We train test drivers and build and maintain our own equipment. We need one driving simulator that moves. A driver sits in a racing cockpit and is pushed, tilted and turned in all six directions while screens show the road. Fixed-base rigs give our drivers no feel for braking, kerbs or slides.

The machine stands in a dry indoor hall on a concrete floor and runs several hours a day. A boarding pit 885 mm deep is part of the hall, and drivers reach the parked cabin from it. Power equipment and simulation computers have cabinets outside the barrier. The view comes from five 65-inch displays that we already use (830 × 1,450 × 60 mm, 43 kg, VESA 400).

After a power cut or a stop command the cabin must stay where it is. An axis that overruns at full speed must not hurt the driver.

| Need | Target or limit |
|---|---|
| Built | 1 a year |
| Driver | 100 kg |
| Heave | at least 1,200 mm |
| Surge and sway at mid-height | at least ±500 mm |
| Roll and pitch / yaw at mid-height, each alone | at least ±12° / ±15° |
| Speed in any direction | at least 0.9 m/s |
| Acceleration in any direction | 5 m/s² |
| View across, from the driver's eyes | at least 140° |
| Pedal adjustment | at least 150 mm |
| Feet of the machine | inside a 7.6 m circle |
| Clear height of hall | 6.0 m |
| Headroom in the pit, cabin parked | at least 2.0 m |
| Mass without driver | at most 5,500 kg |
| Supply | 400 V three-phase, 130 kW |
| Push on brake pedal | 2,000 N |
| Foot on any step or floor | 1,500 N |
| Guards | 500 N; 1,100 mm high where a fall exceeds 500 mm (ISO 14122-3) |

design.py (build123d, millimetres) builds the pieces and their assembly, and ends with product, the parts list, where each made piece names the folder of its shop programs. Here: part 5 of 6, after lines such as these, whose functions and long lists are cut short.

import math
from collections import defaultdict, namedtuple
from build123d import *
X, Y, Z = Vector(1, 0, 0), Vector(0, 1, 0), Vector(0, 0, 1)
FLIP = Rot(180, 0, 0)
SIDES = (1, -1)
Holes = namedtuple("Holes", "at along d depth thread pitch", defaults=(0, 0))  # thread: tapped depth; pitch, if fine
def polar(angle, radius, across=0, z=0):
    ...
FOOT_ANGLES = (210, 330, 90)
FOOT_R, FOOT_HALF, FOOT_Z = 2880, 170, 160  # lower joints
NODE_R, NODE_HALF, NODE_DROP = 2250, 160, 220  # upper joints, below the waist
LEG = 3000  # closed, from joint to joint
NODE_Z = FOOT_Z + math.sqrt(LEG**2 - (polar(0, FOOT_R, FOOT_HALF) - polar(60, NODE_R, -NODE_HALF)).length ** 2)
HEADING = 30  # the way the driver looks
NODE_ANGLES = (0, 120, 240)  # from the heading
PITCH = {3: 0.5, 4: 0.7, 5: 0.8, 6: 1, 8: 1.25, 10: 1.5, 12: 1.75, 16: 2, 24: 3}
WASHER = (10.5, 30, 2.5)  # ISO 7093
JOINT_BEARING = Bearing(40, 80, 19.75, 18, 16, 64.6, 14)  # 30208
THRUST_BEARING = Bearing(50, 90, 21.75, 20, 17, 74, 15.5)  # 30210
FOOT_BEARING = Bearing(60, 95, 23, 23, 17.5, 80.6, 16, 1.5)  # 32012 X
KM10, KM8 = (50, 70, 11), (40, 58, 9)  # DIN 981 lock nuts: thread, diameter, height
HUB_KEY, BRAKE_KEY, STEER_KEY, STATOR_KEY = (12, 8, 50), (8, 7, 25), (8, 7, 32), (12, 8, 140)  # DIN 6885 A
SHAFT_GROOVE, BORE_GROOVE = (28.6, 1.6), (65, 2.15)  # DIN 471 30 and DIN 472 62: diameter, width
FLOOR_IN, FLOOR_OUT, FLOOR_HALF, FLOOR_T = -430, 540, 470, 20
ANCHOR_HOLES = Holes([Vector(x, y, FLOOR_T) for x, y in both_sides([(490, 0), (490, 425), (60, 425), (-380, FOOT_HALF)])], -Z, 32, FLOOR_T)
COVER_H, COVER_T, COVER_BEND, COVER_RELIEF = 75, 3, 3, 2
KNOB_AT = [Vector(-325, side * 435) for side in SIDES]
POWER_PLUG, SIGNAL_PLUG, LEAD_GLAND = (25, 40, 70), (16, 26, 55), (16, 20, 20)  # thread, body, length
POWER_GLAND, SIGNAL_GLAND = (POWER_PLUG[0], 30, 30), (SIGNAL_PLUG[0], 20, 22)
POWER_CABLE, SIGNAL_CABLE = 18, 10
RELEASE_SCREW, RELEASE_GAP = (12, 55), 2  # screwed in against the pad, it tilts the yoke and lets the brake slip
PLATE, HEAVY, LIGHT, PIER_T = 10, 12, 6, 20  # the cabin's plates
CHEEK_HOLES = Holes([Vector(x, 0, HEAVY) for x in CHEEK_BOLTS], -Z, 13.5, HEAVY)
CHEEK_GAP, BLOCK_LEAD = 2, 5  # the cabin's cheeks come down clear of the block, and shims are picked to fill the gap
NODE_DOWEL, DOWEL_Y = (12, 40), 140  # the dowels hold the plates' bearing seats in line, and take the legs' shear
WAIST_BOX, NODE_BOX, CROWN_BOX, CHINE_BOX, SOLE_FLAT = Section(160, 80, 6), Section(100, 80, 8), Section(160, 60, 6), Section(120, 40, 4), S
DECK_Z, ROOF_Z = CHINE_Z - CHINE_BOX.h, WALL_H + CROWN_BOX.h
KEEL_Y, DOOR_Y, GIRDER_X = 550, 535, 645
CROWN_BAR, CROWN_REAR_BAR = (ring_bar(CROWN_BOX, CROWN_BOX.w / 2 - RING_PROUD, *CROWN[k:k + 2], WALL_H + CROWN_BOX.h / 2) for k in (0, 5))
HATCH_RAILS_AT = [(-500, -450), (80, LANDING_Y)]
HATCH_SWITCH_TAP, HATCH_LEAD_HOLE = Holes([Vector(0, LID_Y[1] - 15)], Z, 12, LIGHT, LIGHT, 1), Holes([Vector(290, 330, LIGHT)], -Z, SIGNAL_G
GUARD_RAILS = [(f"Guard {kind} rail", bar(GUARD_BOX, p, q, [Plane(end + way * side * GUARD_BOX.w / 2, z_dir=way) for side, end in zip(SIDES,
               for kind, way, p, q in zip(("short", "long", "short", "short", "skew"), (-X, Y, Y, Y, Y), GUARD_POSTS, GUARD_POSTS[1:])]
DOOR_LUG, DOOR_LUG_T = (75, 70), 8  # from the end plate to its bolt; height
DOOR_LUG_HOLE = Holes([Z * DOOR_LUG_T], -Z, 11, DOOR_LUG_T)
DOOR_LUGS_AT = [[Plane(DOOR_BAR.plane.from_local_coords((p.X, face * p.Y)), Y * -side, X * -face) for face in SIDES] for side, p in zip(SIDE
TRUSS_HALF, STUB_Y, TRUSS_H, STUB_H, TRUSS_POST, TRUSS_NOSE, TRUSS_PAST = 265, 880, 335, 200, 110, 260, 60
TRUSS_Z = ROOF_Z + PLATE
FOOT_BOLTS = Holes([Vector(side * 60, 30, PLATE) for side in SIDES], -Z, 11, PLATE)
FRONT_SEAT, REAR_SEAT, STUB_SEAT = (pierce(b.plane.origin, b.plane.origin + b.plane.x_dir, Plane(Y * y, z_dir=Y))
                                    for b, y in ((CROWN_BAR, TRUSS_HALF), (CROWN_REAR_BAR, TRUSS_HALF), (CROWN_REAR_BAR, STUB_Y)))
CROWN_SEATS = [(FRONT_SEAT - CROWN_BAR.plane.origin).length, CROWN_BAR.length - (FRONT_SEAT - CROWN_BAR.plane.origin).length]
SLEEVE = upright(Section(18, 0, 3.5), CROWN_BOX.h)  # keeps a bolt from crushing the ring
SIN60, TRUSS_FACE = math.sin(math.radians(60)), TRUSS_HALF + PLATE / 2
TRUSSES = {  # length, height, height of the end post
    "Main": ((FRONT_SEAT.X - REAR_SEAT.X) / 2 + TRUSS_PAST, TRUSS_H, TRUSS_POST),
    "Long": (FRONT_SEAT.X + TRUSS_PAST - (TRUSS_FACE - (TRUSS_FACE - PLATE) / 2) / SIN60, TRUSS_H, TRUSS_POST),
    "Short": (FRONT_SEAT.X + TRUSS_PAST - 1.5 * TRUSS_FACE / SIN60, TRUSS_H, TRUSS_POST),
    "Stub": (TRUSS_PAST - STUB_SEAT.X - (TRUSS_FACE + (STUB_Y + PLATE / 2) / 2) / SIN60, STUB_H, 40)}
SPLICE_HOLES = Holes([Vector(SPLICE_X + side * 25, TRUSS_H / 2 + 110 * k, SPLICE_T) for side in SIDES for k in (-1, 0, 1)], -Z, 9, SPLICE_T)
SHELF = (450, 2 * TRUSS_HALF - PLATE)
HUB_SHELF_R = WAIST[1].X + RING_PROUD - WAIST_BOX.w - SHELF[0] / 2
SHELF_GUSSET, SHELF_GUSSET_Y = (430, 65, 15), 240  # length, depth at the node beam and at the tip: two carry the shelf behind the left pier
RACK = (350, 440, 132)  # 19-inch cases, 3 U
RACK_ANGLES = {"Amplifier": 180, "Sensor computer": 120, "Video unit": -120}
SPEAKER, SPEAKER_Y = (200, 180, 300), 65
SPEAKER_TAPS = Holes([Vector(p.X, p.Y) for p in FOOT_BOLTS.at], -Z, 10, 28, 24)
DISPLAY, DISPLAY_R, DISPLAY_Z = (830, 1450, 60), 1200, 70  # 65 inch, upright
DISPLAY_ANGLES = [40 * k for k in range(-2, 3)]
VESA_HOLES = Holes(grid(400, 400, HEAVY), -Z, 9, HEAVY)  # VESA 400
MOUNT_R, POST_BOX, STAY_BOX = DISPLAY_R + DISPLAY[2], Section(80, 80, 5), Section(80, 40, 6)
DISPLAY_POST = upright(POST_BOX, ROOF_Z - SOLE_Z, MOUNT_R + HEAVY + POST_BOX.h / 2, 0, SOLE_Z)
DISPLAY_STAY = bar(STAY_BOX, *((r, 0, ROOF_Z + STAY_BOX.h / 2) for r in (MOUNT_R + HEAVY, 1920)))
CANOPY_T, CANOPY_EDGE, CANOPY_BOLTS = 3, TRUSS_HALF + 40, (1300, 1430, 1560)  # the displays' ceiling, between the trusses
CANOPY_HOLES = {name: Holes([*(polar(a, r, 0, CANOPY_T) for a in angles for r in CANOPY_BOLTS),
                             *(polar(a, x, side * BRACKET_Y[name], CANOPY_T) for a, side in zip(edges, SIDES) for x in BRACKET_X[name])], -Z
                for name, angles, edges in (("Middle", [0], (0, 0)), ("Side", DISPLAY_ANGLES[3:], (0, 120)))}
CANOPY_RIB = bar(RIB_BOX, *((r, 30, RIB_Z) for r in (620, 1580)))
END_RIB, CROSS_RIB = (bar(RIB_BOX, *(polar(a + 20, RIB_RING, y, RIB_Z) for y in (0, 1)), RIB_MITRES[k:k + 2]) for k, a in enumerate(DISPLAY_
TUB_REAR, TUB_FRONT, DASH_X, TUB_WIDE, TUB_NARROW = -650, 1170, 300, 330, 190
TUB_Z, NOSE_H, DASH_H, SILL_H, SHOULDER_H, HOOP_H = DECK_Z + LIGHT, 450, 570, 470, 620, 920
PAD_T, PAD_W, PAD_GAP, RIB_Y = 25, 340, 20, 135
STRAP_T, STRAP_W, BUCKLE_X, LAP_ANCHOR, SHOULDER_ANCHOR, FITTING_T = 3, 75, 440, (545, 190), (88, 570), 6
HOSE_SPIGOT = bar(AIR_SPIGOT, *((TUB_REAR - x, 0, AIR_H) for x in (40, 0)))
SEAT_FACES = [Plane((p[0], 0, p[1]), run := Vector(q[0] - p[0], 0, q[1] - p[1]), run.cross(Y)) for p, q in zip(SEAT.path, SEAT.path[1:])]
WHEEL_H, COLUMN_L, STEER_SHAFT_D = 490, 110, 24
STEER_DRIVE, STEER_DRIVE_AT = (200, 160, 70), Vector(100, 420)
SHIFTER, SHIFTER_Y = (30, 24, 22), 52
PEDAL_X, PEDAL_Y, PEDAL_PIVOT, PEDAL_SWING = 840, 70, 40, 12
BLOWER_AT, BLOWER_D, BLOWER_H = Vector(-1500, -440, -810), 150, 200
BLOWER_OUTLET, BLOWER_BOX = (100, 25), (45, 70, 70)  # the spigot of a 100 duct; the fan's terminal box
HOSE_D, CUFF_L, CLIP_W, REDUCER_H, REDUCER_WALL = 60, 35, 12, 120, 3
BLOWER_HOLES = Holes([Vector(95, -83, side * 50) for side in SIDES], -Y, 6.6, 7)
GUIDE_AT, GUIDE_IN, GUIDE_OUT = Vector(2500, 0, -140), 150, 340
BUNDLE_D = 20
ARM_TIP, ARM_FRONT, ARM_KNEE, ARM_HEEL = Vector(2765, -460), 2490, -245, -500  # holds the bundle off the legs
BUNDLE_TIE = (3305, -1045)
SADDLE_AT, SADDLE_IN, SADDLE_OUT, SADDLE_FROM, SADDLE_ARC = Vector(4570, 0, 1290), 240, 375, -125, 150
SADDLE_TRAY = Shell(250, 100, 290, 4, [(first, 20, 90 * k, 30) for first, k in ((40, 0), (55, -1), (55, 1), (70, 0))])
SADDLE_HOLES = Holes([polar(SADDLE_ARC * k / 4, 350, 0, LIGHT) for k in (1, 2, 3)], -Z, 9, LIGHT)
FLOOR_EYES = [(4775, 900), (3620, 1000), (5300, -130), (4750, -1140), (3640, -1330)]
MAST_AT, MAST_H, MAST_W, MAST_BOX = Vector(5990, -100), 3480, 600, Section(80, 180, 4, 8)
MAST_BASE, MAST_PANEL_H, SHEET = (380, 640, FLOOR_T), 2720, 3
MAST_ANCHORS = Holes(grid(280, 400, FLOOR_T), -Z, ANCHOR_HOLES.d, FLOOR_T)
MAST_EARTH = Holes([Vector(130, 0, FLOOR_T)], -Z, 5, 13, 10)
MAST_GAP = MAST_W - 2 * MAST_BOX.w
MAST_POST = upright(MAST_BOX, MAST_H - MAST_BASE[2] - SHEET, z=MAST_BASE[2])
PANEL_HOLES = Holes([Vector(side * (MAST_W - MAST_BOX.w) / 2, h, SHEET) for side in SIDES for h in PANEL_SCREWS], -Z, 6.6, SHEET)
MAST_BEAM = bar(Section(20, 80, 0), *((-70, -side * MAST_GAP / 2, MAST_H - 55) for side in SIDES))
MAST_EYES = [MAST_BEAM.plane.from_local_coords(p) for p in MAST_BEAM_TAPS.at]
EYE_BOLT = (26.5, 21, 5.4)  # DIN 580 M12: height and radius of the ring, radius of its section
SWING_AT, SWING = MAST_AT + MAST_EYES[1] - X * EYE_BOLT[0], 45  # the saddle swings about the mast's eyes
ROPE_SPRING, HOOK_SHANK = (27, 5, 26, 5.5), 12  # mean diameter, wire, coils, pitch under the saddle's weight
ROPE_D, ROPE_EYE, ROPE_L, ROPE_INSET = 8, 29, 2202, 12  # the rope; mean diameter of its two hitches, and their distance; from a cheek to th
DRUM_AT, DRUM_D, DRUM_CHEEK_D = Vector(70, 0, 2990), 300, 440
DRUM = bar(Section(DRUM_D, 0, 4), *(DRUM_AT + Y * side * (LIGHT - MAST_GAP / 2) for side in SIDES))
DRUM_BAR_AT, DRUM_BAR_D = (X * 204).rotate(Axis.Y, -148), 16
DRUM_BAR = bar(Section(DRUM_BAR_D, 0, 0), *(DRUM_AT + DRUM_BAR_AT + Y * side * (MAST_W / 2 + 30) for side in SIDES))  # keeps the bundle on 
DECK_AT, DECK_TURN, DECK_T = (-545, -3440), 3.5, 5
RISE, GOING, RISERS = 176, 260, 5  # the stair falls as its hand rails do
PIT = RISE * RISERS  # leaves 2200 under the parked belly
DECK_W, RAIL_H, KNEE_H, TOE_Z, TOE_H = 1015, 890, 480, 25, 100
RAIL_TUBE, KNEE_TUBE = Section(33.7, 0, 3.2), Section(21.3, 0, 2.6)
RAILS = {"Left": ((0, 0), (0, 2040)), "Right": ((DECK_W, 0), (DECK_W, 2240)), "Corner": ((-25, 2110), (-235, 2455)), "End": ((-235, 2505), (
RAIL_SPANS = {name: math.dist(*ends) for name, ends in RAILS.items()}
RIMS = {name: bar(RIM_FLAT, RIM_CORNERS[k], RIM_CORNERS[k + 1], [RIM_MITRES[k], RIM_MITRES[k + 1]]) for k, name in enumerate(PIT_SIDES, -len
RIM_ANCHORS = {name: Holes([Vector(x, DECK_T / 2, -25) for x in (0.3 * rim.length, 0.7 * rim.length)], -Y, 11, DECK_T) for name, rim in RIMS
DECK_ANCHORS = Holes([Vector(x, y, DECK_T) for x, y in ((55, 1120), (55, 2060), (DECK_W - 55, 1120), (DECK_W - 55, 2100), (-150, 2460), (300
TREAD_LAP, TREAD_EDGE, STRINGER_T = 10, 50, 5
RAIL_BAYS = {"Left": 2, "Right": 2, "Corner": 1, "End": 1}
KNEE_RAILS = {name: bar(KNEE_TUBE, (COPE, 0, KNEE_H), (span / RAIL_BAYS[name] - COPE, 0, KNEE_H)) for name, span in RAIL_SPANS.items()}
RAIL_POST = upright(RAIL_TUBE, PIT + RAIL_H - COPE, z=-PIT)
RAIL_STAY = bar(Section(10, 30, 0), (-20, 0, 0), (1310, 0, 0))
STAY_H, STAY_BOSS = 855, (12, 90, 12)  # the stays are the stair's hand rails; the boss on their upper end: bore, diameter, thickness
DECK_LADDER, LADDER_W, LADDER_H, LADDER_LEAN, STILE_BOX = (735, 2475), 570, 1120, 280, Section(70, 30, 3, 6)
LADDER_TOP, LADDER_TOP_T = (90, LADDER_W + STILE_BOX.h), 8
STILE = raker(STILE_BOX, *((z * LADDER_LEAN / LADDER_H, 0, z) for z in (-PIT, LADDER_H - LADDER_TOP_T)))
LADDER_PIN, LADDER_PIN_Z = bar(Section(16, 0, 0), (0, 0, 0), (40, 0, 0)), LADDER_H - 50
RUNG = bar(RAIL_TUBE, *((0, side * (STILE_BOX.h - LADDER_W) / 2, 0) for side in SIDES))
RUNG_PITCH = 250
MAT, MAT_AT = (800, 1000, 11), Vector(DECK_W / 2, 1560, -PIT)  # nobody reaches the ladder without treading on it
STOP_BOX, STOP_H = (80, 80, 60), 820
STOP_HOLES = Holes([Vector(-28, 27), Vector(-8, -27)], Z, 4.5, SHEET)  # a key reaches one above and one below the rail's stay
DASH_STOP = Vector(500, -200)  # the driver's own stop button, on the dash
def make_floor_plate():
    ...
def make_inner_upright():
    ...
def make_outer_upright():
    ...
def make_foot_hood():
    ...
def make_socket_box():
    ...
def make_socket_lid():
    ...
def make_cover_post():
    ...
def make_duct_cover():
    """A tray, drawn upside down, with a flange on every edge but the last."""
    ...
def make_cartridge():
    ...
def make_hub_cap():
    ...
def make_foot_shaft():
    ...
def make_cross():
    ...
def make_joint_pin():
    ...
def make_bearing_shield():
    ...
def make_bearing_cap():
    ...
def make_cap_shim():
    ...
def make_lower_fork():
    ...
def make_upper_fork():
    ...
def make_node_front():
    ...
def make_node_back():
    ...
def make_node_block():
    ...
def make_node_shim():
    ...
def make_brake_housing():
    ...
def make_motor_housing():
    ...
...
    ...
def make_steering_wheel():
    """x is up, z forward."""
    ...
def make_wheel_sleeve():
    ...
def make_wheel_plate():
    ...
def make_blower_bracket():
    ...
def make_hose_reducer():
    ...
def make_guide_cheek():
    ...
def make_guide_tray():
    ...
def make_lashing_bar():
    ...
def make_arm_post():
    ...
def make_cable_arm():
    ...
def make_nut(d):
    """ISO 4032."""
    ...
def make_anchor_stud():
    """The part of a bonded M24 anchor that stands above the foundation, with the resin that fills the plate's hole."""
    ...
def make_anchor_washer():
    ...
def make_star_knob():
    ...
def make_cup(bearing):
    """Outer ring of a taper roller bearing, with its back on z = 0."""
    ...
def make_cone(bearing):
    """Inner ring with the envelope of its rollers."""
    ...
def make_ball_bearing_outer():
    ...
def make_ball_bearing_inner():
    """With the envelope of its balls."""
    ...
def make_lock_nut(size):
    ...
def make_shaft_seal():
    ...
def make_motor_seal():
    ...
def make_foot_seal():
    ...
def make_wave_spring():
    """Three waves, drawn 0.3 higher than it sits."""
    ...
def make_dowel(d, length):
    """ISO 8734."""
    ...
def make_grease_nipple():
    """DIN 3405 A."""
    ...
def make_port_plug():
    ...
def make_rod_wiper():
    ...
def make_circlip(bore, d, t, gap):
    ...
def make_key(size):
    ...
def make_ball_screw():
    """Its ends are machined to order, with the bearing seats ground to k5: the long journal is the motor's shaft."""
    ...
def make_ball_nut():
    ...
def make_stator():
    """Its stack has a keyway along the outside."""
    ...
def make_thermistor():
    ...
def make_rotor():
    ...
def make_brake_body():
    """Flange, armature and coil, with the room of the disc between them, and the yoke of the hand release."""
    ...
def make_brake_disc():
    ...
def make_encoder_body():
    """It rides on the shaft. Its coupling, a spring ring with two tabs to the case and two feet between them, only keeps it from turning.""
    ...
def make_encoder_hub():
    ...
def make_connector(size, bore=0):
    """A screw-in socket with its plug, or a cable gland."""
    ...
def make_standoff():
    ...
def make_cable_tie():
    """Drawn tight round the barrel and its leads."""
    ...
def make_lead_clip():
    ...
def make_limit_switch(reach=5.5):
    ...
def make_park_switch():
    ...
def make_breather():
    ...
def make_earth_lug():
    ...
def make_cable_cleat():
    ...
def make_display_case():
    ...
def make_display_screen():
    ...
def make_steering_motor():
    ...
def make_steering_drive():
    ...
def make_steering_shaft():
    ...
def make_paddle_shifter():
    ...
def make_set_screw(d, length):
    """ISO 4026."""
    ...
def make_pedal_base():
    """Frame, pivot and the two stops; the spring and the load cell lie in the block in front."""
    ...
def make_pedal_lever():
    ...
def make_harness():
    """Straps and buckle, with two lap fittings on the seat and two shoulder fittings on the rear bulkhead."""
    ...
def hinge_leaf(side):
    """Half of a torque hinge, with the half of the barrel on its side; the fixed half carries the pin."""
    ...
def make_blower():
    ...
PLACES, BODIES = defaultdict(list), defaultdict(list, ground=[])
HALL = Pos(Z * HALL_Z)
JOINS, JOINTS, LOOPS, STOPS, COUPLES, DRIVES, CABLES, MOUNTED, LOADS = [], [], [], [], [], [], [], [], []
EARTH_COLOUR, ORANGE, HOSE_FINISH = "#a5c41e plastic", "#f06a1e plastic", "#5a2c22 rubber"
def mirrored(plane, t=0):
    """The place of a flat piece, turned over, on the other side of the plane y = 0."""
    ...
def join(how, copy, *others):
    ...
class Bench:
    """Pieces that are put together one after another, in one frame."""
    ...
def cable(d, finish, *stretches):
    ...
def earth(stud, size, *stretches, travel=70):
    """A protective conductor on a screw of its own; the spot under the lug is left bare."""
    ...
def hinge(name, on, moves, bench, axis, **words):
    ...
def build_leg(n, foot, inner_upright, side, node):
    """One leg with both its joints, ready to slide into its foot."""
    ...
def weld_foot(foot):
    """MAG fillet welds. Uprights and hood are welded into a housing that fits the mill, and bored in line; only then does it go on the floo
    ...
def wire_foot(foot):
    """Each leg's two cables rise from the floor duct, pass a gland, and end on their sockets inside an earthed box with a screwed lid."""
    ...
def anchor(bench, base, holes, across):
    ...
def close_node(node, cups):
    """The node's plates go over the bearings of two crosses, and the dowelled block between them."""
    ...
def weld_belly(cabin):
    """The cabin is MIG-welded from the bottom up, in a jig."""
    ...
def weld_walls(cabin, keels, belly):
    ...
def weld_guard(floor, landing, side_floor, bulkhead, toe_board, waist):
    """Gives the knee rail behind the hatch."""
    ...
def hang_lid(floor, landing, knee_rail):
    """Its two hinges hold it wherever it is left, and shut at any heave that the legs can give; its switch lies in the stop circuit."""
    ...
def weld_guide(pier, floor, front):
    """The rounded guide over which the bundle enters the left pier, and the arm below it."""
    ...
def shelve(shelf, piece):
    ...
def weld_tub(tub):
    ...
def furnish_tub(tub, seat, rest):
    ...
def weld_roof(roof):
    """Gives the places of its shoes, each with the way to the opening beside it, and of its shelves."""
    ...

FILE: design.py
def wire_cabin(cabin, speakers, shelves):
    """Mains from the distribution unit behind the left pier, and each unit's signals. Gives the ways on for the bundle's five signal cables."""
    # The leads are tied to trusses, posts and tub wherever they pass them; the ties aren't drawn
    outlet = lambda k: [polar(120, r, 40 * k - 180, 70) for r in (HUB_SHELF_R - RACK[0] / 2, HUB_SHELF_R - RACK[0] / 2 - 50)]
    sweep_to = lambda start, end, r, z: [polar(a, r, 0, z) for a in range(start, round(end), -15 if end < start else 15)]
    to_display = lambda angle, side, z: [*sweep_to(108 * side, angle + 14 * side, 1420, z), polar(angle, MOUNT_R + 60, 150 * side, z), polar(angle, MOUNT_R, 130 * side, z)]
    on_tub = lambda *points: [Vector(p) + Z * TUB_Z for p in points]

    def to_rack(piece, y):
        """From under the roof to a socket in the inner face of a unit on it."""
        angle = RACK_ANGLES[piece]
        return cabin.run(polar(angle, 1000, y, 830)) + Bench("", shelves[angle], "cabin").run(*((-RACK[0] / 2 - out, y, 70) for out in (80, 0)))

    def to_computer(k):
        """From the tub's left wing up the left pier."""
        return cabin.run(*on_tub((-500, 800, 260 + 15 * k)), *(polar(120, r, 110 + 15 * k, z) for r, z in ((1250, 0), (1150, 600)))) + to_rack("Sensor computer", 110 + 15 * k)

    for k, angle in enumerate(DISPLAY_ANGLES):
        z = 450 + 20 * k
        cable(14, "black rubber", cabin.run(*outlet(k), *to_display(-angle, 1, z)))
        cable(8, "black plastic", reversed(to_rack("Video unit", 80 + 20 * k)), cabin.run(polar(-120, 1150, 80 + 20 * k, 620), *to_display(angle, -1, z)))
    for k, piece in enumerate(RACK_ANGLES, 5):
        cable(14, "black rubber", cabin.run(*outlet(k), polar(120, 1150, 40 * k - 240, 650)), to_rack(piece, 0))
    for k, speaker in enumerate(speakers):
        side = SPEAKER_Y + SPEAKER[1] / 2
        cable(6, "black rubber", reversed(to_rack("Amplifier", 40 + 18 * k)), speaker.run((0, side + 700, 30), (0, side + 200, 25), (0, side, -12)))
    drive = lambda x, out=0: STEER_DRIVE_AT + Vector(x, STEER_DRIVE[1] / 2 + out, TUB_Z + 30 + out / 4)
    cable(10, "black rubber", cabin.run(*outlet(8), *on_tub((-500, 830, 200)), drive(-60, 70), drive(-60)))
    cable(6, "green plastic", cabin.run(drive(0), drive(0, 90)), to_computer(0))
    cable(12, ORANGE, cabin.run(drive(60), drive(60, 70), *on_tub((280, 450, 400), (480, 280, 650), (480, 60, 650), (480, 0, WHEEL_H + 65))))
    hub = Plane((DASH_X + PLATE - 20 - COLUMN_L, 0, TUB_Z + WHEEL_H), Z, X)
    for k, side in enumerate(SIDES):  # the pedals' leads reach their foremost place; the shifters' lie in loose turns round the column
        cable(5, "grey plastic", cabin.run(*on_tub((PEDAL_X + 70, side * PEDAL_Y, 96), (1080, side * PEDAL_Y, 160), (1080, side * 30, 480), (1080, 200, 520), (800, 340, 420 - 20 * k),
                                                   (100, 600, 320 - 20 * k))), to_computer(1 + k))
        coil = [polar(a, 42 + 6 * k, 0, 38 + a / 15) for a in range(90 * side + 90, 721, 45)]
        cable(4, "black rubber", cabin.at(hub, "wheel").run((-side * SHIFTER[0] / 2, side * 45, 11), polar(90 * side + 55, 46, 0, 14), coil[0]), cabin.at(hub).run(*coil[1:], (90, 10 * k, 75)),
              cabin.run(*on_tub((190, 150, 620 + 8 * k), (170, 380, 570 + 8 * k))), to_computer(3 + k))
    cable(6, "light grey plastic", cabin.run(*outlet(9), (-700, 700, -500), (-900, 100, -640), BLOWER_AT + Vector(250, 40, 10), BLOWER_AT + X * (BLOWER_D / 2 + BLOWER_BOX[0])))
    stop, lap = Vector(DASH_X - 45, -DASH_STOP.Y, DASH_STOP.X), SEAT_FACES[0].from_local_coords((LAP_ANCHOR[0], LAP_ANCHOR[1] + 17, PAD_T / 2))
    cable(5, "yellow plastic", cabin.run(*on_tub(lap, lap + Y * 40, (-80, 270, 150), (220, 230, 380), stop - Z * STOP_BOX[0] / 2)))  # the buckle's switch
    switch, gland, over = HATCH_SWITCH_TAP.at[0], HATCH_LEAD_HOLE.at[0] - Z * LIGHT, stop + Z * STOP_BOX[0] / 2
    cable(5, "yellow plastic", cabin.run(*on_tub(switch - Z * (LIGHT + 22), switch + Vector(5, 15, -70), switch + Vector(30, 90, -80), gland - Vector(25, 70, 75), *(gland + Z * z for z in (-35, -12, 25, 100, 560)),
                                                 over + Vector(25, 70, 90), over + Vector(15, 22, 45), over + Vector(15, 22))))  # the hatch's switch
    cable(6, "yellow plastic", cabin.run(*on_tub(over + Vector(-15, 22), over + Vector(-15, 22, 45), over + Vector(-35, 90, 80), (215, 400, 450), (200, 570, 130)), drive(85, 50), drive(85)))  # safe torque off
    cable(HOSE_D, HOSE_FINISH, cabin.run(*(BLOWER_AT + Z * (BLOWER_H / 2 + REDUCER_H) + Vector(p) for p in ((0, 0, 0), (0, 0, 30), (120, 45, 115), (440, 330, 115))),
                                         *on_tub(HOSE_SPIGOT.plane.origin - X * 90, HOSE_SPIGOT.plane.origin)))
    inputs = (("Video unit", -120), ("Video unit", -80), ("Sensor computer", -80), ("Amplifier", -80))
    return [*(cabin.run(polar(120, 1180, 25 * k - 140, 600)) + to_rack(*socket) for k, socket in enumerate(inputs)),
            cabin.run(*on_tub((-300, 800, 700), (150, 360, 720), stop + Z * 140, stop + Z * STOP_BOX[0] / 2))]

def build_cabin(cabin):
    sole, keels, girders, (landing, *floors), toe_board, belly = weld_belly(cabin)
    blower = cabin.at(Pos(BLOWER_AT))
    blower.put("Blower bracket", Plane(Y * (PLATE - KEEL_Y - BLOWER_AT.Y), X, Y), Y, weld=keels[-1])
    waist, beams, crown, fronts, cheeks = weld_walls(cabin, keels, belly)
    left = cabin.at(Rot(0, 0, 120))
    weld_guide(left, waist[120], fronts[120])
    shelf = left.put("Equipment shelf", Pos(HUB_SHELF_R, 0, -LIGHT), -X, 350, weld=beams[120])
    for side in SIDES:
        left.put("Shelf gusset", Plane((HUB_SHELF_R + SHELF[0] / 2, side * SHELF_GUSSET_Y - LIGHT / 2, -LIGHT), -X, Y), -X, 500, then=Z * 1000, weld=[shelf, beams[120]])
    stands = [cabin.at(Rot(0, 0, angle)) for angle in DISPLAY_ANGLES]
    mount = Plane((MOUNT_R, 0, DISPLAY_Z), Y, X)
    for angle, stand in zip(DISPLAY_ANGLES, stands):
        nearest = min(sole, key=lambda a: abs(a - angle))
        post = stand.put("Display post", DISPLAY_POST.plane, weld=sole[nearest])
        stand.put("Display stay", DISPLAY_STAY.plane, weld=[post, crown[nearest]])
        stand.put("Display mount", mount, -X, weld=post)
    tub = cabin.aside("tub", Pos(Z * TUB_Z))
    floor, seat, rest, bulkhead = weld_tub(tub)
    cabin.take(tub, Z, 1700)
    join("weld", floor, *girders, *keels.values(), *floors)
    knee_rail = weld_guard(cabin.at(Pos(Z * TUB_Z)), landing, floors[-1], bulkhead, toe_board, waist[90])
    for (x, y), base in zip(HATCH_RAILS_AT, (floor, landing)):
        cabin.put("Hatch rail", Plane((x, y, TUB_Z), X, -Y), weld=base)

    for outer, inner in DOOR_LUGS_AT:
        cabin.at(outer).screws("M10x80", DOOR_LUG_HOLE)
        cabin.at(inner).put("Nut M10", Pos(Z * DOOR_LUG_T), travel=25)
    hang_lid(cabin.at(Pos(Z * TUB_Z)), landing, knee_rail)
    furnish_tub(cabin.at(Pos(Z * TUB_Z)), seat, rest)
    for stand in stands:
        stand.at(mount).unit({"Display case": None, "Display screen": None}, Location(), Y, 1600)
        stand.at(mount).screws("M8x20", VESA_HOLES)
    fan = blower.put("Blower", way=Y)
    blower.screws("M6x16", BLOWER_HOLES)
    reducer = blower.put("Hose reducer", Pos(Z * BLOWER_H / 2), travel=40, glue=fan)
    for spigot, mouth in ((reducer, blower.at(Pos(Z * (BLOWER_H / 2 + REDUCER_H)))), ("Hose spigot-1", cabin.at(Plane(HOSE_SPIGOT.plane.origin + Z * TUB_Z, Z, -X)))):
        cuff = mouth.put("Hose cuff", Pos(Z * -CUFF_L), travel=CUFF_L + 5, press=spigot)
        mouth.put("Hose clip", Pos(Z * -(CUFF_L + CLIP_W) / 2), travel=CUFF_L, clamp=cuff)
    shelve(left.at(Pos(HUB_SHELF_R, 0, -LIGHT)), "Distribution unit")
    speakers = []
    for turn, seat in ((0, 1), (30, 1), (60, 0), (120, 1), (-30, 0), (-60, 0), (-90, 1), (-150, 0)):
        speakers.append(cabin.at(Rot(0, 0, turn) * CROWN_BAR.plane.location * Pos(CROWN_SEATS[seat], 0, -CROWN_BOX.h / 2)))
        speakers[-1].put("Loudspeaker", way=Y, travel=170)
        top = speakers[-1].at(Pos(Z * CROWN_BOX.h))
        top.step([top.copy("Bolt sleeve", Pos(p - Z * CROWN_BOX.h) * SLEEVE.plane.location) for p in SPEAKER_TAPS.at], Z, 70)
        top.step([top.copy("Washer M10", Pos(p)) for p in SPEAKER_TAPS.at], Z, 20)
        top.at(Pos(Z * WASHER[2])).screws("M10x80", SPEAKER_TAPS)
    roof = cabin.aside("roof")
    shoes, shelves = weld_roof(roof)
    for angle, seat in ((0, FRONT_SEAT), (180, REAR_SEAT)):
        for side in SIDES:
            web = roof.at(Rot(0, 0, angle) * Plane((abs(seat.X) + TRUSS_PAST, side * TRUSS_FACE, TRUSS_Z + TRUSS_H * (side > 0)), X, Y * side).location)
            web.put("Splice plate", travel=50)
            web.screws("M8x20", SPLICE_HOLES)
    for piece, angle in RACK_ANGLES.items():
        shelve(Bench(roof.name, shelves[angle], roof.body, roof.steps), piece)
    cabin.take(roof, Z, 200)  # shoes and ring have been drilled through together, once both were welded
    for place, opening in shoes:
        shoe = cabin.at(place)
        shoe.screws("M10x90", FOOT_BOLTS)
        for piece, z, turn, travel in (("Bolt sleeve", 0, SLEEVE.plane.location, 85), ("Washer M10", 0, FLIP, 25), ("Nut M10", WASHER[2], FLIP, 25)):
            shoe.step([shoe.copy(piece, Pos(p.X, p.Y, -CROWN_BOX.h - z) * turn) for p in FOOT_BOLTS.at], -Z, travel, opening)
    ceiling = Plane.XY.offset(ROOF_Z + STAY_BOX.h)
    for piece, place, angles in (("Middle canopy", ceiling, [0]), ("Side canopy", ceiling, DISPLAY_ANGLES[3:]), ("Side canopy", mirrored(ceiling, CANOPY_T), DISPLAY_ANGLES[:2])):
        canopy = cabin.aside(f"canopy {angles[0]}")
        sheet = canopy.put(piece, place)
        for angle in angles:
            canopy.at(ceiling).put("Canopy rib", Rot(0, 0, angle) * CANOPY_RIB.plane.location, weld=sheet)
        if piece == "Side canopy":
            for rib, at in (("end", END_RIB.plane.location), ("cross", CROSS_RIB.plane.location), ("end", Rot(0, 0, 120) * mirrored(END_RIB.plane).location)):
                canopy.at(ceiling).put(f"Canopy {rib} rib", Rot(0, 0, angles[0] - DISPLAY_ANGLES[3]) * at, weld=sheet)
        cabin.take(canopy, Z, 400)
        holes = CANOPY_HOLES[piece.split()[0]]
        cabin.at(ceiling).screws("M5x16", holes._replace(at=[Vector(p.X, p.Y * place.z_dir.Z, p.Z) for p in holes.at]))
    return cheeks, wire_cabin(cabin, speakers, shelves)


def build_umbilical(site, pier, signal_ways):
    """Mast, saddle, and the bundle that runs over them to the left pier."""
    mast = site.aside("mast", Pos(MAST_AT))
    base = mast.put("Mast base")
    posts = [mast.put("Mast post", Pos(Y * side * (MAST_W - MAST_BOX.w) / 2) * MAST_POST.plane.location, weld=base) for side in SIDES]
    cheeks = []
    for side, post in zip(SIDES, posts):
        mast.put("Mast cap", Pos(0, side * (MAST_W - MAST_BOX.w) / 2, MAST_H - SHEET), weld=post)
        cheeks.append(mast.put("Drum cheek", Plane(DRUM_AT + Y * side * MAST_GAP / 2, DRUM_BAR_AT, Y * -side), X, 350, weld=post))
    mast.put("Mast drum", DRUM.plane, X, 400, weld=cheeks)
    mast.put("Drum bar", DRUM_BAR.plane, Y, MAST_W, weld=cheeks)
    mast.put("Mast beam", MAST_BEAM.plane, weld=posts)
    for side in SIDES:
        panel = mast.at(Plane((side * MAST_BOX.h / 2, 0, MAST_BASE[2]), Y * side, X * side))
        panel.put("Mast panel")
        panel.screws("M6x16", PANEL_HOLES)
    mast.step([mast.copy("Eye bolt", Plane(p, Z, -X)) for p in MAST_EYES], -X, 30)
    site.take(mast, Z, 100)
    anchor(site.at(Pos(MAST_AT)), base, MAST_ANCHORS, X)
    earth(site.at(Pos(MAST_AT + MAST_EARTH.at[0])), "M5x8", mast.run((MAST_BASE[0] / 2 + 8, 0, FLOOR_T + 4), (MAST_BASE[0] / 2 + 20, 0, 0)))
    MOUNTED.extend(site.step([site.copy("Floor eye", Pos(p)) for p in FLOOR_EYES], Z, 30))

    half = SADDLE_TRAY.width / 2
    saddle = site.aside("saddle", Plane(SADDLE_AT, X, -Y).location * Rot(0, 0, SADDLE_FROM), "saddle")
    tray = saddle.put("Saddle tray", Rot(0, 0, 15))
    for z, way in ((half, Z), (-half - LIGHT, -Z)):
        saddle.put("Saddle cheek", Pos(Z * z), way, weld=tray)
    spacers = [saddle.put("Saddle spacer", Plane((p.X, p.Y, -half), Z, X), Vector(p.X, p.Y).normalized()) for p in SADDLE_HOLES.at]
    for side in SIDES:
        saddle.screws("M8x20", Holes([Vector(p.X, p.Y, side * (half + LIGHT)) for p in SADDLE_HOLES.at], Z * -side, 0, 0))
    # Two sprung ropes hang the saddle from the mast, and five shock cords tie it to the floor. As the cabin moves off, the bundle swings it up and is paid out.
    (d, wire, coils, pitch), (height, radius, section) = ROPE_SPRING, EYE_BOLT
    swinging, hitch = site.at(body="saddle"), Plane(site.frame).to_local_coords(saddle.point(SADDLE_HOLES.at[-1] - Z * LIGHT))
    site.take(saddle, Z, 100)
    for side, p in zip(SIDES, MAST_EYES[::2]):
        ring_at = MAST_AT + p - X * height
        hang = (hitch + Y * math.copysign(half - ROPE_INSET, p.Y) - ring_at).normalized()
        spring = swinging.at(Plane(ring_at + hang * (radius - section + (d - wire) / 2 + HOOK_SHANK), hang.cross(Y * side).cross(hang), hang))
        hook = spring.put("Rope spring", way=-Z, travel=HOOK_SHANK, then=X * 50)
        rope = spring.copy("Saddle rope", Pos(Z * (coils * pitch + HOOK_SHANK + (d - wire - ROPE_D + ROPE_EYE) / 2)))
        spring.steps.append({"put": [rope], "in_place": "tied"})
        join("tie", rope, hook, spacers[-1])
    hinge("saddle", "ground", "saddle", site.at(Pos(SWING_AT)), Y, range=[0, SWING], slack=True, holds_by="load")

    over = lambda centre, r, y, *angles: [centre + Vector(r * math.cos(math.radians(a)), y, r * math.sin(math.radians(a))) for a in angles]
    for k, finish in enumerate(("black rubber", "#4a2622 rubber", "#d8c8b4 plastic", "black rubber", "#6b3a35 rubber", "#4a2622 rubber", "black rubber", "#2b1b1a rubber", "#6b3a35 rubber", "black rubber")):
        lane, layer, sag = k % 5 - 2, (BUNDLE_D + 2) * (k // 5), 14 * (2 * k % 5)
        onward = pier.run((1700, 22 * lane, 200)) + signal_ways[k % 5] if layer else pier.run((HUB_SHELF_R + RACK[0] / 2, 22 * lane, 95))
        cable(BUNDLE_D, finish,
              mast.run((layer, 70 * lane, 0), (layer, 70 * lane, MAST_PANEL_H - 40), *over(DRUM_AT, (DRUM_D + BUNDLE_D) / 2 + 2 + layer, 70 * lane, *range(-55, 146, 20))),
              swinging.run(*over(SADDLE_AT, SADDLE_TRAY.radius + SADDLE_TRAY.t + BUNDLE_D / 2 + 3 + layer, 40 * lane, *range(-35, -81, -15)), (4100, 30 * lane, 900 - layer - sag)),
              pier.run((BUNDLE_TIE[0], 24 * lane, BUNDLE_TIE[1] - layer - sag), (2900, 22 * lane, -800 - layer - sag), (ARM_TIP.X + 40 + layer, 22 * lane, ARM_TIP.Y),
                       *over(GUIDE_AT, 262 + layer, 22 * lane, 0, 45, 90), (2050, 22 * lane, 135 + layer)), onward)
    for x, z in (BUNDLE_TIE, (ARM_TIP.X + 70, ARM_TIP.Y)):  # two cords hang the bundle on the arm
        cable(6, "black rubber", pier.run((ARM_TIP.X, 0, ARM_TIP.Y), (ARM_TIP.X + 5, 25, ARM_TIP.Y - 5), (x, 55, z)))
    for k, (x, y) in enumerate(FLOOR_EYES):
        knot = SADDLE_HOLES.at[1 if k < 4 else 0] + Z * math.copysign(half - 15 - 10 * (k % 2), -y)
        belly = [(0.6 * SADDLE_AT.X + 0.4 * x, 0.45 * y, 130)] if x > SADDLE_AT.X else []
        cable(8, "black rubber", saddle.run(*(knot + polar(-90 - SADDLE_FROM, drop) for drop in (10, 70))), site.run(*belly, (x, y, 50)))


def weld_ladder(ladder, floor):
    on_slope = lambda z, y=0: Pos(z * LADDER_LEAN / LADDER_H, y, z)
    stiles = [ladder.put("Ladder stile", Pos(Y * side * LADDER_W / 2) * STILE.plane.location, weld=floor) for side in SIDES]
    for z in range(RUNG_PITCH - PIT, LADDER_H + 1, RUNG_PITCH):
        rung = ladder.put("Ladder rung", on_slope(z - LADDER_TOP_T - RAIL_TUBE.w / 2) * RUNG.plane.location, -X, weld=stiles)
    ladder.put("Ladder top", on_slope(LADDER_H - LADDER_TOP_T), weld=[*stiles, rung])
    for side, stile in zip(SIDES, stiles):
        ladder.put("Grab rail", Plane(Y * side * LADDER_W / 2, STILE.plane.x_dir, -Y).location * Pos(Y * STILE_BOX.w / 2), -X, weld=stile)
        ladder.put("Ladder pin", on_slope(LADDER_PIN_Z, side * LADDER_TOP[1] / 2) * Rot(0, 0, 90 * side), Y * side, weld=stile)


def weld_stair(deck, floor):
    """Gives each stringer by the rail beside it."""
    half = RAIL_TUBE.w / 2
    stringers = {name: deck.put("Stair stringer", Plane((x, -half), Y, X), weld=floor) for name, x in (("Left", half), ("Right", DECK_W - half - STRINGER_T))}
    for k in range(RISERS - 1, 0, -1):
        tread = deck.put("Stair tread", Plane((DECK_W / 2, GOING * (k - 1) - half, -RISE * k), Y, Z), travel=250, weld=stringers.values())
    LOADS.append({"on": tread, "newtons": 1500, "way": -Z, "at": deck.point((DECK_W / 2, GOING / 2, -RISE))})
    return stringers


def build_deck(site):
    """Deck, rails, stair and ladder are welded as one, and lowered into the pit."""
    deck = site.aside("deck", HALL * Pos(DECK_AT) * Rot(0, 0, DECK_TURN))
    floor = deck.put("Deck plate", Pos(Z * (-PIT - DECK_T)))
    MOUNTED.append(floor)
    stringers = weld_stair(deck, floor)
    hoops, frames, half = {}, {}, RAIL_TUBE.w / 2
    for name, (p, q) in RAILS.items():
        run, span, outward = deck.aside(name, Plane(p, Vector(q) - Vector(p), Z)), RAIL_SPANS[name] / RAIL_BAYS[name], -1 if name == "Right" else 1
        frame = frames[name] = [run.put(f"{name} rail", Plane.XZ)]
        hoops[name] = frame[0]
        if RAIL_BAYS[name] == 2:
            frame.append(run.put("Rail post", Pos(X * span) * RAIL_POST.plane.location, -Z, weld=frame[0]))
            slope = Rot(0, math.degrees(math.acos(span / (RAIL_STAY.length - 40))), 0)
            stay = run.put("Rail stay", Pos(0, -outward * (half + RAIL_STAY.section.w / 2), STAY_H) * slope * RAIL_STAY.plane.location, Y * -outward, weld=frame)
            run.put("Stay boss", Plane((0, -outward * (half + RAIL_STAY.section.w), STAY_H), X, Y * -outward), Y * -outward, weld=stay)
        for k in range(RAIL_BAYS[name]):
            run.put(f"{name} knee rail", Pos(X * span * k) * KNEE_RAILS[name].plane.location, -Z, PIT + KNEE_H + 30, weld=frame)
        run.put(f"{name} toe board", Plane(Y * (outward * half + SHEET * (outward > 0)), X, -Y), Y * outward, weld=frame)
        deck.take(run, Z, 100)
        join("weld", floor, *frame)
    for name, stringer in stringers.items():
        join("weld", stringer, hoops[name])
    weld_ladder(deck.at(Pos(DECK_LADDER) * Rot(0, 0, HEADING - DECK_TURN)), floor)
    rims = []
    for name, rim in RIMS.items():
        rims.append(deck.put(f"{name} rim", rim.plane, -Z, 120, weld=[*frames.get(name, ()), *rims[-1:]]))
    join("weld", rims[0], rims[-1])
    stop = deck.at(Plane((-half, 30, STOP_H), -Y, -X))
    stop.put("Stop plate", weld=hoops["Left"])
    stop.unit({"Stop box": None, "Stop button": None}, Pos(Z * SHEET), Z, 30)
    stop.screws("M4x12", STOP_HOLES)
    site.take(deck, Z, PIT + 100)
    pit = site.at(deck.frame)
    MOUNTED.extend(pit.step([pit.copy("Deck anchor", Pos(p.X, p.Y, -PIT)) for p in DECK_ANCHORS.at], Z, 100))
    for name, rim in RIMS.items():
        wall = pit.at(rim.plane)
        MOUNTED.extend(wall.step([wall.copy("Deck anchor", Plane(p, z_dir=Y)) for p in RIM_ANCHORS[name].at], Y, 400, Z * 1300))
    pit.put("Safety mat", Pos(MAT_AT), glue=floor)
    corner = MAT_AT + Vector(40 - MAT[0] / 2, -MAT[1] / 2, 4)
    cable(5, "black plastic", deck.run(corner, corner - Y * 100, (60, 100, 40 - PIT), *((-10, 25, z) for z in (200 - PIT, -300, 0, 200)), (-15, 25, KNEE_H)),
          stop.run((15, -STOP_BOX[1] / 2 - 50, 20), (20, -STOP_BOX[1] / 2, 30)))
    LOADS.append({"on": hoops["Right"], "newtons": 500, "way": deck.way(X), "at": deck.point((DECK_W, 100, RAIL_H))})  # someone falls against the rail
    cable(7, "grey plastic", stop.run((0, -STOP_BOX[1] / 2, 30), (0, -100, 28), (15, -220, 7), (15, 160 - STOP_H, 8), (15, 20 - STOP_H, 18), (15, -STOP_H, 18)))


def build_site():
    """Legs and nodes rest on stands until the cabin is bolted on."""
    site = Bench("site", Location(), "ground")
    build_deck(site)
    cabin = site.aside("cabin", HALL * Pos(Z * (NODE_Z + NODE_DROP)) * Rot(0, 0, HEADING), "cabin")
    nodes = {HEADING + a: site.at(HALL * Rot(0, 0, HEADING + a) * Pos(NODE_R, 0, NODE_Z), "cabin") for a in NODE_ANGLES}
    cups = defaultdict(list)
    for k, angle in enumerate(FOOT_ANGLES):
        foot = site.aside(f"foot {k + 1}", HALL * Rot(0, 0, angle) * Pos(X * FOOT_R))
        floor, inner_upright = weld_foot(foot)
        wire_foot(foot)
        for n, side in enumerate(SIDES, 2 * k + 1):
            node_angle = (angle + 60 * side) % 360
            cups[node_angle].append(build_leg(n, foot, inner_upright, side, nodes[node_angle]))
        site.take(foot, Z, 100)
        placed = site.at(foot.frame)
        anchor(placed, floor, ANCHOR_HOLES, Y)
        placed.put("Duct cover", Pos(Z * COVER_H) * FLIP, -X, 300)
        placed.step([placed.copy("Star knob", Pos(p + Z * COVER_H)) for p in KNOB_AT], Z, 25)
    for angle, node in nodes.items():
        close_node(node, cups[angle])
    cheeks, signal_ways = build_cabin(cabin)
    site.take(cabin, Z, 1000)
    for angle in NODE_ANGLES:
        for cheek in cheeks:
            joint = site.at(cabin.frame * Rot(0, 0, angle) * cheek.location, "cabin")
            joint.put("Node shim", Pos(Z * -CHEEK_GAP), X, 400)
            joint.screws("M12x35", CHEEK_HOLES)
    build_umbilical(site.at(HALL * Rot(0, 0, HEADING + 120)), cabin.at(Rot(0, 0, 120)), signal_ways)
    return site.steps


def saddle_swing(pose):
    """How far the bundle draws the saddle toward the cabin, if it keeps its sag."""
    tip = Vector(ARM_TIP.X, 0, ARM_TIP.Y + NODE_DROP)
    parked, moved = tip + Z * NODE_Z - SWING_AT, (Rot(0, 0, -HEADING - 120) * pose * Rot(0, 0, 120) * Pos(tip)).position - SWING_AT
    hang = SADDLE_AT - Z * SADDLE_TRAY.radius - SWING_AT
    return next(angle for angle in range(SWING + 1) if (hang.rotate(Axis.Y, angle) - moved).length < (hang - parked).length + 1)


def cue(surge=0, sway=0, heave=780, roll=0, pitch=0, yaw=0):
    """The six strokes that give the cabin a pose, counted from parked, and the saddle's swing."""
    pose = Pos(Z * NODE_Z) * Rot(0, 0, HEADING) * Pos(surge, sway, heave) * Rot(roll, pitch, yaw)
    ends = [(polar(a, FOOT_R, s * FOOT_HALF, FOOT_Z), polar(a + 60 * s - HEADING, NODE_R, -s * NODE_HALF)) for a in FOOT_ANGLES for s in SIDES]
    return {f"leg {n}.slide": round(((pose * Pos(high)).position - low).length - LEG) for n, (low, high) in enumerate(ends, 1)} | {"saddle": saddle_swing(pose)}


def copies(name, shape):
    return [place * shape for place in PLACES[name]]


def made(material, finish, *names):
    return {name: {"folder": name.lower().replace(" ", "_"), "material": material, "finish": finish} for name in names}


def bought(name, material, finish, grams, *threads):
    return {"bought": name, "material": material, "finish": finish, "grams": grams, "threads": [t for group in threads for t in group]}


def thread(male, d, pitch, z0, z1):
    return [{"male": male, "d": d, "pitch": pitch, "from": [0, 0, z0], "to": [0, 0, z1]}]


def tapped(*patterns):
    return [{"male": False, "d": h.d, "pitch": h.pitch or PITCH[h.d], "from": p, "to": p + h.along * h.thread} for h in patterns for p in h.at]


BLACK, GLOSS, ANODISED = "black paint", "#121214 paint", "black anodised"
MADE = {
    **made("structural steel S355", BLACK, "Floor plate", "Inner upright", "Outer upright", "Cartridge", "Deck plate", *(f"{name} rail" for name in RAILS), "Rail post"),
    **made("structural steel S355", "chrome", "Rod"),
    **made("structural steel S355", "blackened steel", "Piston", "Rod plug"),
    **made("mild steel S235", BLACK, "Foot hood", "Cover post", "Duct cover", "Mast base", "Mast post", "Mast cap", "Mast panel", "Mast beam", "Mast drum",
           "Drum cheek", "Drum bar", *(f"{name} {part}" for name in RAILS for part in ("knee rail", "toe board")), "Rail stay", "Stay boss",
           *(f"{name} rim" for name in RIMS), "Stair stringer", "Stair tread", "Ladder stile", "Ladder rung", "Ladder top", "Ladder pin", "Grab rail", "Stop plate"),
    **made("alloy steel 42CrMo4", "blackened steel", "Foot shaft", "Cross", "Joint pin"),
    **made("steel C45", "blackened steel", "Bearing shield", "Rotor hub"),
    **made("aluminium 7075-T6", ANODISED, "Lower fork", "Upper fork", "Node front", "Node back", "Bearing cap"),
    **made("aluminium 6061-T6", ANODISED, "Hub cap", "Node block", "Brake housing", "Motor housing", "Thrust collar", "Guide head", "Bush carrier", "Stop tube", "Stop ring", "Terminal box", "Terminal lid",
           "Socket box", "Socket lid", "Steering column", "Saddle spacer", "Bolt sleeve", "Switch bar"),
    **made("aluminium 6061-T6", "anodised aluminium", "Wiper gland"),
    **made("aluminium 6061-T6", GLOSS, "Barrel", "Brace", "Door tube", "Door bar"),
    **made("aluminium 6061-T6", BLACK, *(f"{ring} {part}" for ring in ("Waist", "Crown", "Chine", "Sole") for part in ("bar", "rear bar")), "Node beam", "Roof tie", "Roof rail",
           "Display post", "Display stay", "Canopy rib", "Canopy end rib", "Canopy cross rib", "Canopy bracket", "Hose spigot", "Lashing bar", "Arm post", "Crown lip", "Crown rear lip",
           "Hatch step", "Hatch rail", "Landing bar", "Lid rib", "Guard post", *dict(GUARD_RAILS), "Guard tie", "Harness beam"),
    **made("aluminium 5052-H32", BLACK, *(f"{row} {part}" for row in ("Lower wall", "Upper wall", "Lower belly", "Upper belly", "Skirt") for part in ("facet", "rear facet")),
           *(f"{name} {part}" for name in TRUSSES for part in ("truss", "chord")), "Keel", "Girder", "Pier floor", "Pier front", "Pier side", "Node cheek", "Crown gusset", "Crown rear gusset",
           "Waist end plate", "Truss shoe", "Equipment shelf", "Shelf gusset", "Display mount", "Tub floor", "Tub side", "Rear bulkhead", "Dash bulkhead", "Front bulkhead", "Nose deck",
           "Seat shell", "Back rib", "Thigh rib", "Pedal plate", "Blower bracket", "Guide cheek", "Guide tray", "Saddle cheek", "Saddle tray", "Hatch girder", "Landing", "Head rest", "Cable arm",
           "Side floor", "Front floor", "Hatch lid", "Hinge packer", "Guard toe board", "Door lug", "Splice plate"),
    **made("aluminium 5052-H32", "#3f8fcf paint", "Middle canopy", "Side canopy"),
    **made("aluminium 5052-H32", "aluminium", "Striker plate"),
    **made("aluminium 5052-H32", ANODISED, "Node shim"),
    **made("stainless steel 304", "bright steel", "Cap shim", "Wheel sleeve", "Wheel plate"),
    **made("foam", "dark grey foam", "Back pad", "Seat pad", "Thigh pad", "Head pad", "Knee pad"),
    **made("TPU", "#a8482a plastic", "Buffer"),  # cellular polyurethane of 650 kg/m3, which gives half its length at about 100 kN
    **made("acetal (POM)", "white plastic", "Screw steady"),
    **made("phenolic laminate", "#c9b27a plastic", "Guide ring"),
    **made("phenolic laminate", "dark grey plastic", "Guide bush"),  # filled with graphite: it runs dry on the chromed rod
    **made("PA12", "black plastic", "Steering wheel", "Hose reducer"),
    **made("FR4", "green plastic", "Junction board"),
}

if __name__ == "__main__":
    order = build_site()
    assembly = Compound(children=[
        *copies("Floor plate", make_floor_plate()),  # Floor plate
        *copies("Inner upright", make_inner_upright()),  # Inner upright
        *copies("Outer upright", make_outer_upright()),  # Outer upright
        *copies("Foot hood", make_foot_hood()),  # Foot hood
        *copies("Socket box", make_socket_box()),  # Socket box
        *copies("Socket lid", make_socket_lid()),  # Socket lid
        *copies("Power gland", make_connector(POWER_GLAND, POWER_CABLE)),  # Power gland
        *copies("Signal gland", make_connector(SIGNAL_GLAND, SIGNAL_CABLE)),  # Signal gland
        *copies("Cover post", make_cover_post()),  # Cover post
        *copies("Earth lug", make_earth_lug()),  # Earth lug
        *copies("Cable cleat", make_cable_cleat()),  # Cable cleat
        *copies("Power connector", make_connector(POWER_PLUG)),  # Power connector
        *copies("Signal connector", make_connector(SIGNAL_PLUG)),  # Signal connector
        *copies("Ball screw", make_ball_screw()),  # Ball screw
        *copies("Ball nut", make_ball_nut()),  # Ball nut
        *copies("Grease nipple", make_grease_nipple()),  # Grease nipple
        *copies("Screw steady", make_screw_steady()),  # Screw steady
        *copies("Ball bearing outer ring", make_ball_bearing_outer()),  # Ball bearing outer ring
        *copies("Ball bearing inner ring", make_ball_bearing_inner()),  # Ball bearing inner ring
        *copies("Circlip", make_circlip(SHAFT_GROOVE[0], 36, 1.5, 3)),  # Circlip
        *copies("Bore circlip", make_circlip(54, BORE_GROOVE[0], 2, 8)),  # Bore circlip
        *copies("Piston", make_piston()),  # Piston
        *copies("Rod", make_rod()),  # Rod
        *copies("Rod plug", make_rod_plug()),  # Rod plug
        *copies("Guide ring", make_guide_ring()),  # Guide ring
        *copies("Stop tube", make_stop_tube()),  # Stop tube
        *copies("Stop ring", make_stop_ring()),  # Stop ring
        *copies("Buffer", make_buffer()),  # Buffer
        *copies("Shaft seal", make_shaft_seal()),  # Shaft seal
        *copies("Thrust bearing outer ring", make_cup(THRUST_BEARING)),  # Thrust bearing outer ring
        *copies("Thrust bearing inner ring", make_cone(THRUST_BEARING)),  # Thrust bearing inner ring
        *copies("Thrust collar", make_thrust_collar()),  # Thrust collar
        *copies("Lock nut KM10", make_lock_nut(KM10)),  # Lock nut KM10
        *copies("Motor seal", make_motor_seal()),  # Motor seal
        *copies("Hub key", make_key(HUB_KEY)),  # Hub key
        *copies("Rotor hub", make_rotor_hub()),  # Rotor hub
        *copies("Rotor", make_rotor()),  # Rotor
        *copies("Lock nut KM8", make_lock_nut(KM8)),  # Lock nut KM8
        *copies("Motor housing", make_motor_housing()),  # Motor housing
        *copies("Stator", make_stator()),  # Stator
        *copies("Stator key", make_key(STATOR_KEY)),  # Stator key

        *copies("Thermistor", make_thermistor()),  # Thermistor
        *copies("Wave spring", make_wave_spring()),  # Wave spring
        *copies("Brake key", make_key(BRAKE_KEY)),  # Brake key
        *copies("Brake housing", make_brake_housing()),  # Brake housing
        *copies("Brake body", make_brake_body()),  # Brake body
        *copies("Brake disc", make_brake_disc()),  # Brake disc
        *copies("Release screw", make_set_screw(*RELEASE_SCREW)),  # Release screw
        *copies("Encoder body", make_encoder_body()),  # Encoder body
        *copies("Encoder hub", make_encoder_hub()),  # Encoder hub
        *copies("Lower fork", make_lower_fork()),  # Lower fork
        *copies("Barrel", make_barrel()),  # Barrel
        *copies("Guide head", make_guide_head()),  # Guide head
        *copies("Bush carrier", make_bush_carrier()),  # Bush carrier
        *copies("Striker plate", make_striker_plate()),  # Striker plate
        *copies("Guide bush", make_guide_bush()),  # Guide bush
        *copies("Wiper gland", make_wiper_gland()),  # Wiper gland
        *copies("Rod wiper", make_rod_wiper()),  # Rod wiper
        *copies("Upper fork", make_upper_fork()),  # Upper fork
        *copies("Terminal box", make_terminal_box()),  # Terminal box
        *copies("Standoff", make_standoff()),  # Standoff
        *copies("Junction board", make_junction_board()),  # Junction board
        *copies("Lead gland", make_connector(LEAD_GLAND, 9)),  # Lead gland
        *copies("Terminal lid", make_terminal_lid()),  # Terminal lid
        *copies("Limit switch", make_limit_switch()),  # Limit switch
        *copies("End switch", make_limit_switch()),  # End switch
        *copies("Breather", make_breather()),  # Breather
        *copies("Port plug", make_port_plug()),  # Port plug
        *copies("Switch bar", make_switch_bar()),  # Switch bar
        *copies("Park switch", make_park_switch()),  # Park switch
        *copies("Cable tie", make_cable_tie()),  # Cable tie
        *copies("Lead clip", make_lead_clip()),  # Lead clip
        *copies("Cross", make_cross()),  # Cross
        *copies("Joint pin", make_joint_pin()),  # Joint pin
        *copies("Bearing shield", make_bearing_shield()),  # Bearing shield
        *copies("Joint bearing outer ring", make_cup(JOINT_BEARING)),  # Joint bearing outer ring
        *copies("Joint bearing inner ring", make_cone(JOINT_BEARING)),  # Joint bearing inner ring
        *copies("Cap shim", make_cap_shim()),  # Cap shim
        *copies("Bearing cap", make_bearing_cap()),  # Bearing cap
        *copies("Foot shaft", make_foot_shaft()),  # Foot shaft
        *copies("Cartridge", make_cartridge()),  # Cartridge
        *copies("Foot bearing outer ring", make_cup(FOOT_BEARING)),  # Foot bearing outer ring
        *copies("Foot bearing inner ring", make_cone(FOOT_BEARING)),  # Foot bearing inner ring
        *copies("Foot seal", make_foot_seal()),  # Foot seal
        *copies("Hub cap", make_hub_cap()),  # Hub cap
        *copies("Anchor stud", make_anchor_stud()),  # Anchor stud
        *copies("Anchor washer", make_anchor_washer()),  # Anchor washer
        *copies("Anchor nut", make_nut(24)),  # Anchor nut
        *copies("Duct cover", make_duct_cover()),  # Duct cover
        *copies("Star knob", make_star_knob()),  # Star knob
        *copies("Node back", make_node_back()),  # Node back
        *copies("Node front", make_node_front()),  # Node front
        *copies("Node block", make_node_block()),  # Node block
        *copies("Node dowel", make_dowel(*NODE_DOWEL)),  # Node dowel
        *copies("Node shim", make_node_shim()),  # Node shim
        *copies("Sole rear bar", make_sole_rear_bar()),  # Sole rear bar
        *copies("Sole bar", make_sole_bar()),  # Sole bar
        *copies("Keel", make_keel()),  # Keel
        *copies("Girder", make_girder()),  # Girder
        *copies("Hatch girder", make_hatch_girder()),  # Hatch girder
        *copies("Landing bar", make_landing_bar()),  # Landing bar
        *copies("Hatch step", make_hatch_step()),  # Hatch step
        *copies("Landing", make_landing()),  # Landing
        *copies("Side floor", make_side_floor()),  # Side floor
        *copies("Front floor", make_front_floor()),  # Front floor
        *copies("Guard post", make_guard_post()),  # Guard post
        *copies("Guard short rail", make_guard_short_rail()),  # Guard short rail
        *copies("Guard long rail", make_guard_long_rail()),  # Guard long rail
        *copies("Guard skew rail", make_guard_skew_rail()),  # Guard skew rail
        *copies("Guard tie", make_guard_tie()),  # Guard tie
        *copies("Guard toe board", make_guard_toe_board()),  # Guard toe board
        *copies("Hatch lid", make_hatch_lid()),  # Hatch lid
        *copies("Lid rib", make_lid_rib()),  # Lid rib
        *copies("Hinge packer", make_hinge_packer()),  # Hinge packer
        *copies("Torque hinge fixed leaf", hinge_leaf(-1)),  # Torque hinge fixed leaf
        *copies("Torque hinge moving leaf", hinge_leaf(1)),  # Torque hinge moving leaf
        *copies("Nut M6", make_nut(6)),  # Nut M6
        *copies("Hatch switch", make_limit_switch()),  # Hatch switch
        *copies("Skirt rear facet", make_skirt_rear_facet()),  # Skirt rear facet
        *copies("Skirt facet", make_skirt_facet()),  # Skirt facet
        *copies("Chine rear bar", make_chine_rear_bar()),  # Chine rear bar
        *copies("Chine bar", make_chine_bar()),  # Chine bar
        *copies("Lower belly rear facet", make_lower_belly_rear_facet()),  # Lower belly rear facet
        *copies("Lower belly facet", make_lower_belly_facet()),  # Lower belly facet
        *copies("Upper belly rear facet", make_upper_belly_rear_facet()),  # Upper belly rear facet
        *copies("Upper belly facet", make_upper_belly_facet()),  # Upper belly facet
        *copies("Blower bracket", make_blower_bracket()),  # Blower bracket
        *copies("Waist rear bar", make_waist_rear_bar()),  # Waist rear bar
        *copies("Waist bar", make_waist_bar()),  # Waist bar
        *copies("Node beam", make_node_beam()),  # Node beam
        *copies("Pier floor", make_pier_floor()),  # Pier floor
        *copies("Node cheek", make_node_cheek()),  # Node cheek
        *copies("Waist end plate", make_waist_end_plate()),  # Waist end plate
        *copies("Door bar", make_door_bar()),  # Door bar
        *copies("Door lug", make_door_lug()),  # Door lug
        *copies("Lower wall rear facet", make_lower_wall_rear_facet()),  # Lower wall rear facet
        *copies("Lower wall facet", make_lower_wall_facet()),  # Lower wall facet
        *copies("Upper wall rear facet", make_upper_wall_rear_facet()),  # Upper wall rear facet
        *copies("Upper wall facet", make_upper_wall_facet()),  # Upper wall facet
        *copies("Crown rear bar", make_crown_rear_bar()),  # Crown rear bar
        *copies("Crown lip", make_crown_lip()),  # Crown lip
        *copies("Crown rear lip", make_crown_rear_lip()),  # Crown rear lip
        *copies("Crown bar", make_crown_bar()),  # Crown bar
        *copies("Door tube", make_door_tube()),  # Door tube
        *copies("Pier front", make_pier_front()),  # Pier front
        *copies("Crown gusset", make_crown_gusset()),  # Crown gusset
        *copies("Crown rear gusset", make_crown_rear_gusset()),  # Crown rear gusset
        *copies("Pier side", make_pier_side()),  # Pier side
        *copies("Brace", make_brace()),  # Brace
        *copies("Guide cheek", make_guide_cheek()),  # Guide cheek
        *copies("Guide tray", make_guide_tray()),  # Guide tray
        *copies("Lashing bar", make_lashing_bar()),  # Lashing bar
        *copies("Cable arm", make_cable_arm()),  # Cable arm
        *copies("Arm post", make_arm_post()),  # Arm post
        *copies("Equipment shelf", make_equipment_shelf()),  # Equipment shelf
        *copies("Shelf gusset", make_shelf_gusset()),  # Shelf gusset
        *copies("Display post", make_display_post()),  # Display post
        *copies("Display stay", make_display_stay()),  # Display stay
        *copies("Display mount", make_display_mount()),  # Display mount
        *copies("Tub floor", make_tub_floor()),  # Tub floor
        *copies("Seat shell", make_seat_shell()),  # Seat shell
        *copies("Back rib", make_back_rib()),  # Back rib
        *copies("Harness beam", make_harness_beam()),  # Harness beam
        *copies("Head rest", make_head_rest()),  # Head rest
        *copies("Hatch rail", make_hatch_rail()),  # Hatch rail
        *copies("Thigh rib", make_thigh_rib()),  # Thigh rib
        *copies("Hose spigot", make_hose_spigot()),  # Hose spigot
        *copies("Rear bulkhead", make_rear_bulkhead()),  # Rear bulkhead
        *copies("Dash bulkhead", make_dash_bulkhead()),  # Dash bulkhead
        *copies("Front bulkhead", make_front_bulkhead()),  # Front bulkhead
        *copies("Pedal plate", make_pedal_plate()),  # Pedal plate
        *copies("Tub side", make_tub_side()),  # Tub side
        *copies("Nose deck", make_nose_deck()),  # Nose deck
        *copies("Back pad", make_back_pad()),  # Back pad
        *copies("Harness", make_harness()),  # Harness
        *copies("Steering drive", make_steering_drive()),  # Steering drive
        *copies("Seat pad", make_seat_pad()),  # Seat pad
        *copies("Thigh pad", make_thigh_pad()),  # Thigh pad
        *copies("Head pad", make_head_pad()),  # Head pad
        *copies("Knee pad", make_knee_pad()),  # Knee pad
        *copies("Steering motor", make_steering_motor()),  # Steering motor
        *copies("Steering shaft", make_steering_shaft()),  # Steering shaft
        *copies("Steering key", make_key(STEER_KEY)),  # Steering key
        *copies("Steering column", make_steering_column()),  # Steering column
        *copies("Set screw", make_set_screw(8, 12)),  # Set screw
        *copies("Steering wheel", make_steering_wheel()),  # Steering wheel
        *copies("Wheel sleeve", make_wheel_sleeve()),  # Wheel sleeve
        *copies("Wheel plate", make_wheel_plate()),  # Wheel plate
        *copies("Paddle shifter", make_paddle_shifter()),  # Paddle shifter
        *copies("Pedal base", make_pedal_base()),  # Pedal base
        *copies("Pedal lever", make_pedal_lever()),  # Pedal lever
        *copies("Display case", make_display_case()),  # Display case
        *copies("Display screen", make_display_screen()),  # Display screen
        *copies("Blower", make_blower()),  # Blower
        *copies("Hose reducer", make_hose_reducer()),  # Hose reducer
